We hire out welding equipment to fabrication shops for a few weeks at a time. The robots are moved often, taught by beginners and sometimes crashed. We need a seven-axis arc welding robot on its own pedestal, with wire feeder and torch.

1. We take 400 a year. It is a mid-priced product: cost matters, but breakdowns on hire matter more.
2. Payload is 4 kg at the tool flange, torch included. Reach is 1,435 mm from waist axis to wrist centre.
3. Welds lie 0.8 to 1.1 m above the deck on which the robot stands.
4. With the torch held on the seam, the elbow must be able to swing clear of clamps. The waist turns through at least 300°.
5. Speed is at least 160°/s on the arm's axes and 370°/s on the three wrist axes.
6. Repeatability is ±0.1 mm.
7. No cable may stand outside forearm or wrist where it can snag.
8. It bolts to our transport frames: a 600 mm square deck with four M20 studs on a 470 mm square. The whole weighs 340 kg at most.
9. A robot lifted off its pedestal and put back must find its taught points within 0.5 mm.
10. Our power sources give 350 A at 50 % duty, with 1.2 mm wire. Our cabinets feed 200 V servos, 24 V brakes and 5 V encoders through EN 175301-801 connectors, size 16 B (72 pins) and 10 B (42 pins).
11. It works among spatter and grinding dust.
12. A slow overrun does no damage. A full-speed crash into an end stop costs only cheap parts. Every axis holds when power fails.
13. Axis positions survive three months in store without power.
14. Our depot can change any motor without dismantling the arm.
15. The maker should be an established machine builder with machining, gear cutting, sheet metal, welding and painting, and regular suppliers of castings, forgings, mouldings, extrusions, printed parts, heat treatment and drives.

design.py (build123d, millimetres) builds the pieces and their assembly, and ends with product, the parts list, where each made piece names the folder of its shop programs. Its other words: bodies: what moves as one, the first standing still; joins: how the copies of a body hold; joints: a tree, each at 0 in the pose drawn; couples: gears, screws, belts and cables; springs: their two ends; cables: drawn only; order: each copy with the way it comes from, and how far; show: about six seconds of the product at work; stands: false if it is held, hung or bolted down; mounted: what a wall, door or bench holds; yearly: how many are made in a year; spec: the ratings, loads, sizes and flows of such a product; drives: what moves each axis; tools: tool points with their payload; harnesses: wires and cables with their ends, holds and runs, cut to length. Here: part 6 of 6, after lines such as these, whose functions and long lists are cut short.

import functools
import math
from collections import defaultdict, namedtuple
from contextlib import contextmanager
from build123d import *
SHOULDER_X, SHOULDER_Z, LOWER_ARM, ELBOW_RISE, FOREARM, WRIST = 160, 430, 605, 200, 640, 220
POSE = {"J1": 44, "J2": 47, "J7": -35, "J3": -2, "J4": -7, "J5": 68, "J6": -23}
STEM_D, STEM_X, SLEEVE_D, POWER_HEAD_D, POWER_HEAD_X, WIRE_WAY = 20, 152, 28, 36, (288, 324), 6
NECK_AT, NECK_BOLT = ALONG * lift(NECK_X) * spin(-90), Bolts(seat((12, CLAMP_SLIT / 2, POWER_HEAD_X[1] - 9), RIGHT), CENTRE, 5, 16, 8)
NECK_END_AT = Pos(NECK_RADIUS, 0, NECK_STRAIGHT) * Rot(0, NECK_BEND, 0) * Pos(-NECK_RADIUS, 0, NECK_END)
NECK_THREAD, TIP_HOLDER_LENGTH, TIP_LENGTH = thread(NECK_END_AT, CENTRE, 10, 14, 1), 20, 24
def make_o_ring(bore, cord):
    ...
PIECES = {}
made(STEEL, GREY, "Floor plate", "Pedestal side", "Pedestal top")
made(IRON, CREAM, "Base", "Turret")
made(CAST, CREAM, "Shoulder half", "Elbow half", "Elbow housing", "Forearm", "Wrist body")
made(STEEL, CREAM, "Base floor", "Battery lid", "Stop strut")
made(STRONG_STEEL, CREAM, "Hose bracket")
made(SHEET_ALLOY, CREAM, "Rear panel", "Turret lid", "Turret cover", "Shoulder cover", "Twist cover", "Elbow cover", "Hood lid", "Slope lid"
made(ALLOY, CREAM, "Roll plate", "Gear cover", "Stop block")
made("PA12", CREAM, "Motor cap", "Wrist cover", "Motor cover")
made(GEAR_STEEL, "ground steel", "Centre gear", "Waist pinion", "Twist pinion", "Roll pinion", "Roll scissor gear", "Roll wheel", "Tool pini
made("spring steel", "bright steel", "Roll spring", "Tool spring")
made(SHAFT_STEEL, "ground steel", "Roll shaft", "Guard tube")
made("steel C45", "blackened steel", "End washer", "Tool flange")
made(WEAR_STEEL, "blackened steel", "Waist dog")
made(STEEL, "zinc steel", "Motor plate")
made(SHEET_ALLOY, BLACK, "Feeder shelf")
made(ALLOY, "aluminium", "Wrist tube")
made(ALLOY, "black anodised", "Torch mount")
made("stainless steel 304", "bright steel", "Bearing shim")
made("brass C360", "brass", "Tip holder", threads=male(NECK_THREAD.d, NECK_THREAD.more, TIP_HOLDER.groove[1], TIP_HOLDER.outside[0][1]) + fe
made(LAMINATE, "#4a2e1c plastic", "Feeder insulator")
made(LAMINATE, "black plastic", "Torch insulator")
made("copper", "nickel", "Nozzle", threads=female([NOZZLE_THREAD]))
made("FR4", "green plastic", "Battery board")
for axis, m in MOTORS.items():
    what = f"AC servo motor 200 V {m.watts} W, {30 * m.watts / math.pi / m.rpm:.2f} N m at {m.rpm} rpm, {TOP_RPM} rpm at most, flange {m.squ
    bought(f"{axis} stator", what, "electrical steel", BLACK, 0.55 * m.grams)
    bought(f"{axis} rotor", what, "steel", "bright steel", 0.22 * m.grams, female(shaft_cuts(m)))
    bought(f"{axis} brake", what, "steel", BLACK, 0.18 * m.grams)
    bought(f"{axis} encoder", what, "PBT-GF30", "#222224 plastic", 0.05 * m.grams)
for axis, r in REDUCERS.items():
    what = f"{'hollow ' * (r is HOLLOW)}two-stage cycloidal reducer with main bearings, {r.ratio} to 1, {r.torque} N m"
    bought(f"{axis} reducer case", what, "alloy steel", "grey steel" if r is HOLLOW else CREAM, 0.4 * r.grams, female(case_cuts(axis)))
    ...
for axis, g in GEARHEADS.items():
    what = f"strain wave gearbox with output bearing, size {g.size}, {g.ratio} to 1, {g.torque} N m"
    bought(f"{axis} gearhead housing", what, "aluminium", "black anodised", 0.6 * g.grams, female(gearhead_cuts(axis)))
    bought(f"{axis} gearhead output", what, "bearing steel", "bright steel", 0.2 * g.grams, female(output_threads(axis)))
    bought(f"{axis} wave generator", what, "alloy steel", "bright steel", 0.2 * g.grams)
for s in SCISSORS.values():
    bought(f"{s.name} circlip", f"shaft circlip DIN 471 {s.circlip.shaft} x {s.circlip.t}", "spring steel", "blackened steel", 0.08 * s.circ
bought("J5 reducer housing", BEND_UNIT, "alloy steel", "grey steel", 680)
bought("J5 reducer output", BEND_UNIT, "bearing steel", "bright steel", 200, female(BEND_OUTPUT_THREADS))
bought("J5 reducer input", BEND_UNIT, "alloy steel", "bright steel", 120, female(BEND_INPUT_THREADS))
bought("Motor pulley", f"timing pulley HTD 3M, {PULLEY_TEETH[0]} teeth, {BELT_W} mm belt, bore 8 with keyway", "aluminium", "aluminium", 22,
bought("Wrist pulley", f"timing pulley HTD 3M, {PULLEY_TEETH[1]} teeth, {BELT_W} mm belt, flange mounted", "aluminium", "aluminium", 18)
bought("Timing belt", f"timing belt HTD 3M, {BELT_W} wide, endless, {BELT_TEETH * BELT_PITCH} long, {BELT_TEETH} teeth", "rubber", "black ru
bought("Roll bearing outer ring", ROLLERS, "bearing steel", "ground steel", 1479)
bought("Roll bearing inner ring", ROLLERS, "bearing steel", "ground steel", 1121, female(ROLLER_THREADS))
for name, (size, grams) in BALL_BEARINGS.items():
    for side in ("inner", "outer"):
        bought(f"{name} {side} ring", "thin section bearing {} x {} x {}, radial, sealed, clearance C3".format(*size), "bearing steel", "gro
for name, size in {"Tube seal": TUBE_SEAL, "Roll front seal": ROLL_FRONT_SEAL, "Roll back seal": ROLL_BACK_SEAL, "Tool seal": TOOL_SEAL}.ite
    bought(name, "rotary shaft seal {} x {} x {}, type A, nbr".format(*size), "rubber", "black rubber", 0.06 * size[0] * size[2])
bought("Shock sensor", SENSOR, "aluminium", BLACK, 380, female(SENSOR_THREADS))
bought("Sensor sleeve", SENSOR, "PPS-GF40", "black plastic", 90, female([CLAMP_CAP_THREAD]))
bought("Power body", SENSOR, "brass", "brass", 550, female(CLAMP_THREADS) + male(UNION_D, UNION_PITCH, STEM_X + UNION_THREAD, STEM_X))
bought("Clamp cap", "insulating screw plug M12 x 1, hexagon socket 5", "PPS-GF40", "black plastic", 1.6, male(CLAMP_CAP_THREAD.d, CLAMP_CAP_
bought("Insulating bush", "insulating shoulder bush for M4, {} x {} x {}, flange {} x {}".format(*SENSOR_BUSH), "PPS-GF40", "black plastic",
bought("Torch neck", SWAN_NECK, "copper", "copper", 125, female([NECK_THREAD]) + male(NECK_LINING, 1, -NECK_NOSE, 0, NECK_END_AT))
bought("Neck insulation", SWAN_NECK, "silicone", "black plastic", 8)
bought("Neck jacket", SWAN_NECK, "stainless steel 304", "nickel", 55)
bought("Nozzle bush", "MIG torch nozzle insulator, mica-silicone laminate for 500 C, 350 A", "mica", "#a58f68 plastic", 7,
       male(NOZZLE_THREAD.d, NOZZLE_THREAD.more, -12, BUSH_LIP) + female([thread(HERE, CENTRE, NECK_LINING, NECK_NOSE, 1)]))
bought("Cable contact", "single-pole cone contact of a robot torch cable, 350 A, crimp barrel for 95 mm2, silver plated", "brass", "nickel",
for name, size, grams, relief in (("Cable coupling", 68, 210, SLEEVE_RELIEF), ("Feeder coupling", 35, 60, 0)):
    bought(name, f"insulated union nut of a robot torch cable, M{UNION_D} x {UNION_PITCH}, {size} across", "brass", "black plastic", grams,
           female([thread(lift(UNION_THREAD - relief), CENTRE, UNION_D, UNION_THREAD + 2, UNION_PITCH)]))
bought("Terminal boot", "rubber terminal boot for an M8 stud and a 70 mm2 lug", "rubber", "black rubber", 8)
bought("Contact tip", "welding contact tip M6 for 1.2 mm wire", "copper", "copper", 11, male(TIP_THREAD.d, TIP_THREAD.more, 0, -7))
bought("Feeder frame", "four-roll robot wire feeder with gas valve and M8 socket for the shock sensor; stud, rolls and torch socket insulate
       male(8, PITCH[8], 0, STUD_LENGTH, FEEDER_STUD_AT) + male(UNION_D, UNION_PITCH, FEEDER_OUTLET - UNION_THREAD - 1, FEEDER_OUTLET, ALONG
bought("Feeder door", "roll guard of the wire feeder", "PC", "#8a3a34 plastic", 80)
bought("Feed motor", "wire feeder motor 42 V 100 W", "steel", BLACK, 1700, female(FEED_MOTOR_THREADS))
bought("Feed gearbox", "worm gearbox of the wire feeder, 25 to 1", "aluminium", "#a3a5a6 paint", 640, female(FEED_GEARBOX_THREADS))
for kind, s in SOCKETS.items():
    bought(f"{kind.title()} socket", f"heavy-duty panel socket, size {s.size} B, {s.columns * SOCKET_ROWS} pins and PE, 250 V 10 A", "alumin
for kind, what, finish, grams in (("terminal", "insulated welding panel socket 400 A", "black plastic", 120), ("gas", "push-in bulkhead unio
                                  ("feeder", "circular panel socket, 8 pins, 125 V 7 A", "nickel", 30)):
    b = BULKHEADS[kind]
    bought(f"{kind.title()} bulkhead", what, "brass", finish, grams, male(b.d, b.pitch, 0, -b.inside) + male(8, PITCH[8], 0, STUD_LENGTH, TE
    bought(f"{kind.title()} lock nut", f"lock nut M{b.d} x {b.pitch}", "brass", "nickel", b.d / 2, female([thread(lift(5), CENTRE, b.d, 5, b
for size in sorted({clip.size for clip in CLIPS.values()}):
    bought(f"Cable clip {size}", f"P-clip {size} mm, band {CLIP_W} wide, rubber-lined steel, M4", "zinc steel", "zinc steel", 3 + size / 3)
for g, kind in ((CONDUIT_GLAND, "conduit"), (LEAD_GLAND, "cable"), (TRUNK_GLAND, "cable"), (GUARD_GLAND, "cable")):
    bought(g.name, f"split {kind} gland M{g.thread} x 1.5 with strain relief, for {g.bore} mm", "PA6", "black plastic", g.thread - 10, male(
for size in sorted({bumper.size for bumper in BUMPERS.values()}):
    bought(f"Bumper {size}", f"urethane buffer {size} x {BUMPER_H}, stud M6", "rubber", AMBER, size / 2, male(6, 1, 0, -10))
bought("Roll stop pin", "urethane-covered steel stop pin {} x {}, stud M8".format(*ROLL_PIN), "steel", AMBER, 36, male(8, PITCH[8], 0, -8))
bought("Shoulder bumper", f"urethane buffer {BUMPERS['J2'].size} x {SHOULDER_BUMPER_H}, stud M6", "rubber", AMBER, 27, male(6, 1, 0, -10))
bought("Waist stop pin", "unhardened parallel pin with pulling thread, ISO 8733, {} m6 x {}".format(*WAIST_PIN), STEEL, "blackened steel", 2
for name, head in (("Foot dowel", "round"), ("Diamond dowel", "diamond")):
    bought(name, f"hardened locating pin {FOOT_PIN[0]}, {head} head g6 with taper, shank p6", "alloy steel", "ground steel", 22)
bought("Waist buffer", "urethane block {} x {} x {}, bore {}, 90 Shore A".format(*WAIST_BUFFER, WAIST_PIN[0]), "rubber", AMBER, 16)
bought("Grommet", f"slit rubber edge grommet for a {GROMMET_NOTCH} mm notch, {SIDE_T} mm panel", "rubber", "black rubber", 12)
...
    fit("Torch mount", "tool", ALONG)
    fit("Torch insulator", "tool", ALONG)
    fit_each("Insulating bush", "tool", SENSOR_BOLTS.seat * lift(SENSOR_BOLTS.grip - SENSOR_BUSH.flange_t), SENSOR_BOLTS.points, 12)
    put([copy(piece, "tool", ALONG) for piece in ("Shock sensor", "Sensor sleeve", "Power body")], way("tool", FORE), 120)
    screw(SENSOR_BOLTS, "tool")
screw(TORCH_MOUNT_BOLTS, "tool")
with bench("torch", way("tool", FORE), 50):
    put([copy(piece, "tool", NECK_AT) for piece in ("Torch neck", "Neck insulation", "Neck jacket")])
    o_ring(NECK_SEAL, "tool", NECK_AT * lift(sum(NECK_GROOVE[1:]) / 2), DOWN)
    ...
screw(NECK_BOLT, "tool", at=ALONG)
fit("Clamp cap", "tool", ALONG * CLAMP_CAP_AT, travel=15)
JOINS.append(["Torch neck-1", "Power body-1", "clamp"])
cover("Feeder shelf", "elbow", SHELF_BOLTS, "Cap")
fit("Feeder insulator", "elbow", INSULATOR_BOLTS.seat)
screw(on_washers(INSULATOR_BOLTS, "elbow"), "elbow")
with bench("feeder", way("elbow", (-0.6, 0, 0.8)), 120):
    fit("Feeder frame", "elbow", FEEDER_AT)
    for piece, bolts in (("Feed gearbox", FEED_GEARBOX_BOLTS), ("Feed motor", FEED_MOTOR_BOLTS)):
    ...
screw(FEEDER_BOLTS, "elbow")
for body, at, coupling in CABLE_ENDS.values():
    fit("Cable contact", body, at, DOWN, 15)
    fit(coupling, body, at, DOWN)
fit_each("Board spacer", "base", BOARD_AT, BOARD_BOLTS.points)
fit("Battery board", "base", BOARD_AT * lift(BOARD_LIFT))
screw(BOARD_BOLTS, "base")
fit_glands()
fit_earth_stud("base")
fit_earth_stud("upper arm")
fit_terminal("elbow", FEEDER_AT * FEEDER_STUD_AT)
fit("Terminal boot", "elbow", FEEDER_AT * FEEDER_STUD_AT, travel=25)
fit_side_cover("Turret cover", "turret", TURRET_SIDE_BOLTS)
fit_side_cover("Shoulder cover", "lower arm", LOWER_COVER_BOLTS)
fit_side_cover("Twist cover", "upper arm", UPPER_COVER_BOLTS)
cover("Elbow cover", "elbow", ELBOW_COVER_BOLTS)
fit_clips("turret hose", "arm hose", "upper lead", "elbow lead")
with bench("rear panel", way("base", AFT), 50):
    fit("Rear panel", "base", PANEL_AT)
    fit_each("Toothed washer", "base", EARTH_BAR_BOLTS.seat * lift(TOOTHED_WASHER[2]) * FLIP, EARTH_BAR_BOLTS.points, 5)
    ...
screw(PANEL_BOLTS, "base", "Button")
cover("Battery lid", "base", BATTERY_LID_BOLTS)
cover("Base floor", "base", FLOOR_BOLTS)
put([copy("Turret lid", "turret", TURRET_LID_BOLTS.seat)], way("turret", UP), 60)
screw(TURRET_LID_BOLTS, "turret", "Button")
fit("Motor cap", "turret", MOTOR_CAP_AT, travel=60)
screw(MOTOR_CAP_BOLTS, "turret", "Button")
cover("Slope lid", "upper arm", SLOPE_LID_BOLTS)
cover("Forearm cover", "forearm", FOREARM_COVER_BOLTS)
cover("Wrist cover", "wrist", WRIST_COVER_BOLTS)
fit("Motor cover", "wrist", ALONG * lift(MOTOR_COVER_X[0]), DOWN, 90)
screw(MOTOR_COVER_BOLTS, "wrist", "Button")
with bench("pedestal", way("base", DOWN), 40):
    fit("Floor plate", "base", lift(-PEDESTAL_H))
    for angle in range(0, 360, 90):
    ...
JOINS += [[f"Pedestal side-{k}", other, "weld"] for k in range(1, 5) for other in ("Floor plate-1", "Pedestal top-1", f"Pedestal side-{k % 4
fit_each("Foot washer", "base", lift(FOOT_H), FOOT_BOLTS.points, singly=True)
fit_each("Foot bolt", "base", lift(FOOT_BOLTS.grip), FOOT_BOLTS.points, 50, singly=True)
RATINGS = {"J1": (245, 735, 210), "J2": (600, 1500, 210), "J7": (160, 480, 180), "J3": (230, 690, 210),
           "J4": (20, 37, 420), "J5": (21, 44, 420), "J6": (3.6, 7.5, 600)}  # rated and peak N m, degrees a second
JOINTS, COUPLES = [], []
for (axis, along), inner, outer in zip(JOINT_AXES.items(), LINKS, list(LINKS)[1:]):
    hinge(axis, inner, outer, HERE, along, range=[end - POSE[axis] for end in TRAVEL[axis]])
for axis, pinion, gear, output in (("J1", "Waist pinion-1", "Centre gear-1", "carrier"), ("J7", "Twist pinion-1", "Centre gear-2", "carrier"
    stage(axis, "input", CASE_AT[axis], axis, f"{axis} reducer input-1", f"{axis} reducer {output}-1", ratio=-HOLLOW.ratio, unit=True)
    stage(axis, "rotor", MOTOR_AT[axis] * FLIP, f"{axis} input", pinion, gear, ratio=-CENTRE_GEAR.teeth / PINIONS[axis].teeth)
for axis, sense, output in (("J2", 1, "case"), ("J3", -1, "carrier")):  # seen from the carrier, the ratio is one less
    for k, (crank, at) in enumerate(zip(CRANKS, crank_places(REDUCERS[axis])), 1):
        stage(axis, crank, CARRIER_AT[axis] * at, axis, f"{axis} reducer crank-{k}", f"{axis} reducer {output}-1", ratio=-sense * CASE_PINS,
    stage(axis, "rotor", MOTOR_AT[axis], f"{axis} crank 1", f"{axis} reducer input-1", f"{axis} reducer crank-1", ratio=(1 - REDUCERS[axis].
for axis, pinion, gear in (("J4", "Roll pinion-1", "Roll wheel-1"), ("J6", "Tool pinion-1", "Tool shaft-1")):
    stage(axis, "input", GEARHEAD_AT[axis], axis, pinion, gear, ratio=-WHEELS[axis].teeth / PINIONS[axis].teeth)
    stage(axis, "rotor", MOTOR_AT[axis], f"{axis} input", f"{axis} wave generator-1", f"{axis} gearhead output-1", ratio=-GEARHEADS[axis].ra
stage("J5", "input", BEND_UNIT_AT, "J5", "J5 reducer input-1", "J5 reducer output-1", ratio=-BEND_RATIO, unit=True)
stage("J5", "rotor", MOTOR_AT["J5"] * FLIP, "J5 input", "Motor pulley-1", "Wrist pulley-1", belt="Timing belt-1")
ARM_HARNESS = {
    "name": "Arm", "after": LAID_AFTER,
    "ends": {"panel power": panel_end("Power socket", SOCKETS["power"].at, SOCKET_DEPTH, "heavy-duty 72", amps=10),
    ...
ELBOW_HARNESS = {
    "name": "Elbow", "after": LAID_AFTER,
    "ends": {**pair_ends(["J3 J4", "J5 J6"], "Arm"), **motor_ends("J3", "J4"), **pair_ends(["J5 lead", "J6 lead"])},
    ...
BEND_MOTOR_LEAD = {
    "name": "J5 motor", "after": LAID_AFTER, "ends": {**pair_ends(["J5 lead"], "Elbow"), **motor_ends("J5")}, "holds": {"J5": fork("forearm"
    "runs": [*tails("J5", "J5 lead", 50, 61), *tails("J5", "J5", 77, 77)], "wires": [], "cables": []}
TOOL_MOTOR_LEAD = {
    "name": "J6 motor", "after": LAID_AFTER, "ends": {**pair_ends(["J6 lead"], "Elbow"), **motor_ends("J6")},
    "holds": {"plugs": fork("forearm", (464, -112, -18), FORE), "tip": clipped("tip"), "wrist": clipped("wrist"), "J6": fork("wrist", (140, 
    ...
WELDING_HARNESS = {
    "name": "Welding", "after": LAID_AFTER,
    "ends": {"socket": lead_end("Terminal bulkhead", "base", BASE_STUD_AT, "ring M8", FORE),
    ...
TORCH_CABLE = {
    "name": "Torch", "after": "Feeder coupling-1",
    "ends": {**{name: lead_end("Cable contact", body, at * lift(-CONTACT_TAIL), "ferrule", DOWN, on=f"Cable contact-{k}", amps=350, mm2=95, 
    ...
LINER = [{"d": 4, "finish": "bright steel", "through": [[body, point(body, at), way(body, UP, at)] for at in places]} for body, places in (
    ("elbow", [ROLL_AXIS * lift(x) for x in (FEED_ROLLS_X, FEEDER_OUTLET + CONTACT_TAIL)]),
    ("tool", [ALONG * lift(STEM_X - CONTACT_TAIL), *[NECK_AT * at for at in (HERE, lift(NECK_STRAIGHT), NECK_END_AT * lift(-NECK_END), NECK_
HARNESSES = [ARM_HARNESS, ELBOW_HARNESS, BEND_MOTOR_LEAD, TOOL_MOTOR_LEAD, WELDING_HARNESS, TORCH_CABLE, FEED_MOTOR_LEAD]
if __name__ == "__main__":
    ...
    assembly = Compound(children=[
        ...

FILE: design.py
        *[place * make_o_ring(136, 2) for place in PLACES["O-ring 136x2"]],  # O-ring 136x2
        *[place * make_o_ring(145, 3) for place in PLACES["O-ring 145x3"]],  # O-ring 145x3
        *[place * make_o_ring(178.8, 2) for place in PLACES["O-ring 178.8x2"]],  # O-ring 178.8x2
        *[place * make_o_ring(180.8, 2) for place in PLACES["O-ring 180.8x2"]],  # O-ring 180.8x2
    ])

SEAM = [(49.3, 39.7, -50, 17.4, 39.5, 43.4, -30), (34.7, 30.4, -33.3, 22.3, 25.2, 36.5, -25), (17.9, 25.3, -16.7, 25.4, 13.1, 33.5, -20),
        (0.4, 23.7, 0, 26.5, 2.4, 32.6, -15), (-17.1, 25.4, 16.7, 25.3, -8.4, 33.6, -10), (-33.8, 30.6, 33.3, 21.9, -20.6, 37.1, -5),
        (-48.2, 40.4, 50, 16.4, -35, 44.6, 0), (-55.7, 37.1, 50, 21.3, -40.4, 39.2, 54), (-63.4, 23.7, 50, 36.8, -38.1, 32, 81)]
LIFTED_OFF = (-50, 18, 30, 12, -25, 55, 60)


def move(angles, seconds, **more):
    return {"move": {axis: round(angle - POSE[axis], 1) for axis, angle in zip(POSE, angles)}, "seconds": seconds, **more}


product = {
    "name": "Seven-axis arc welding robot",
    "yearly": 400,
    "pieces": PIECES,
    "bodies": dict(BODIES),
    "joins": JOINS,
    "joints": JOINTS,
    "couples": COUPLES,
    "springs": SPRINGS,
    "drives": [{"joint": axis, "by": [f"{axis} stator-1", f"{axis} rotor-1"], "rated": rated, "peak": peak, "speed": speed, "brake": True}
               for axis, (rated, peak, speed) in RATINGS.items()],
    "tools": [{"on": "Tool flange-1", "at": point("tool", (WRIST, 0, 0)), "payload_kg": 4}],
    "harnesses": HARNESSES,
    "cables": LINER,
    "order": BENCHES[0],
    "show": [move(SEAM[0], 0.7), *[move(angles, 0.45, steady=True) for angles in SEAM[1:]], move(LIFTED_OFF, 0.6), move(POSE.values(), 1.3)],
    "stands": False,
    "mounted": ["Floor plate-1"],
    "spec": {"grams": 189000 + 111000,
             "volts": 200,
             "flows": [{"of": "argon", "bar": 0.1, "in": point("tool", (STEM_X + 4, 0, 0)), "bore": 1.5,
                        "out": point("tool", NECK_AT * NECK_END_AT * Pos(5.5, 0, TIP_HOLDER_LENGTH + TIP_LENGTH - 2))}]},
}
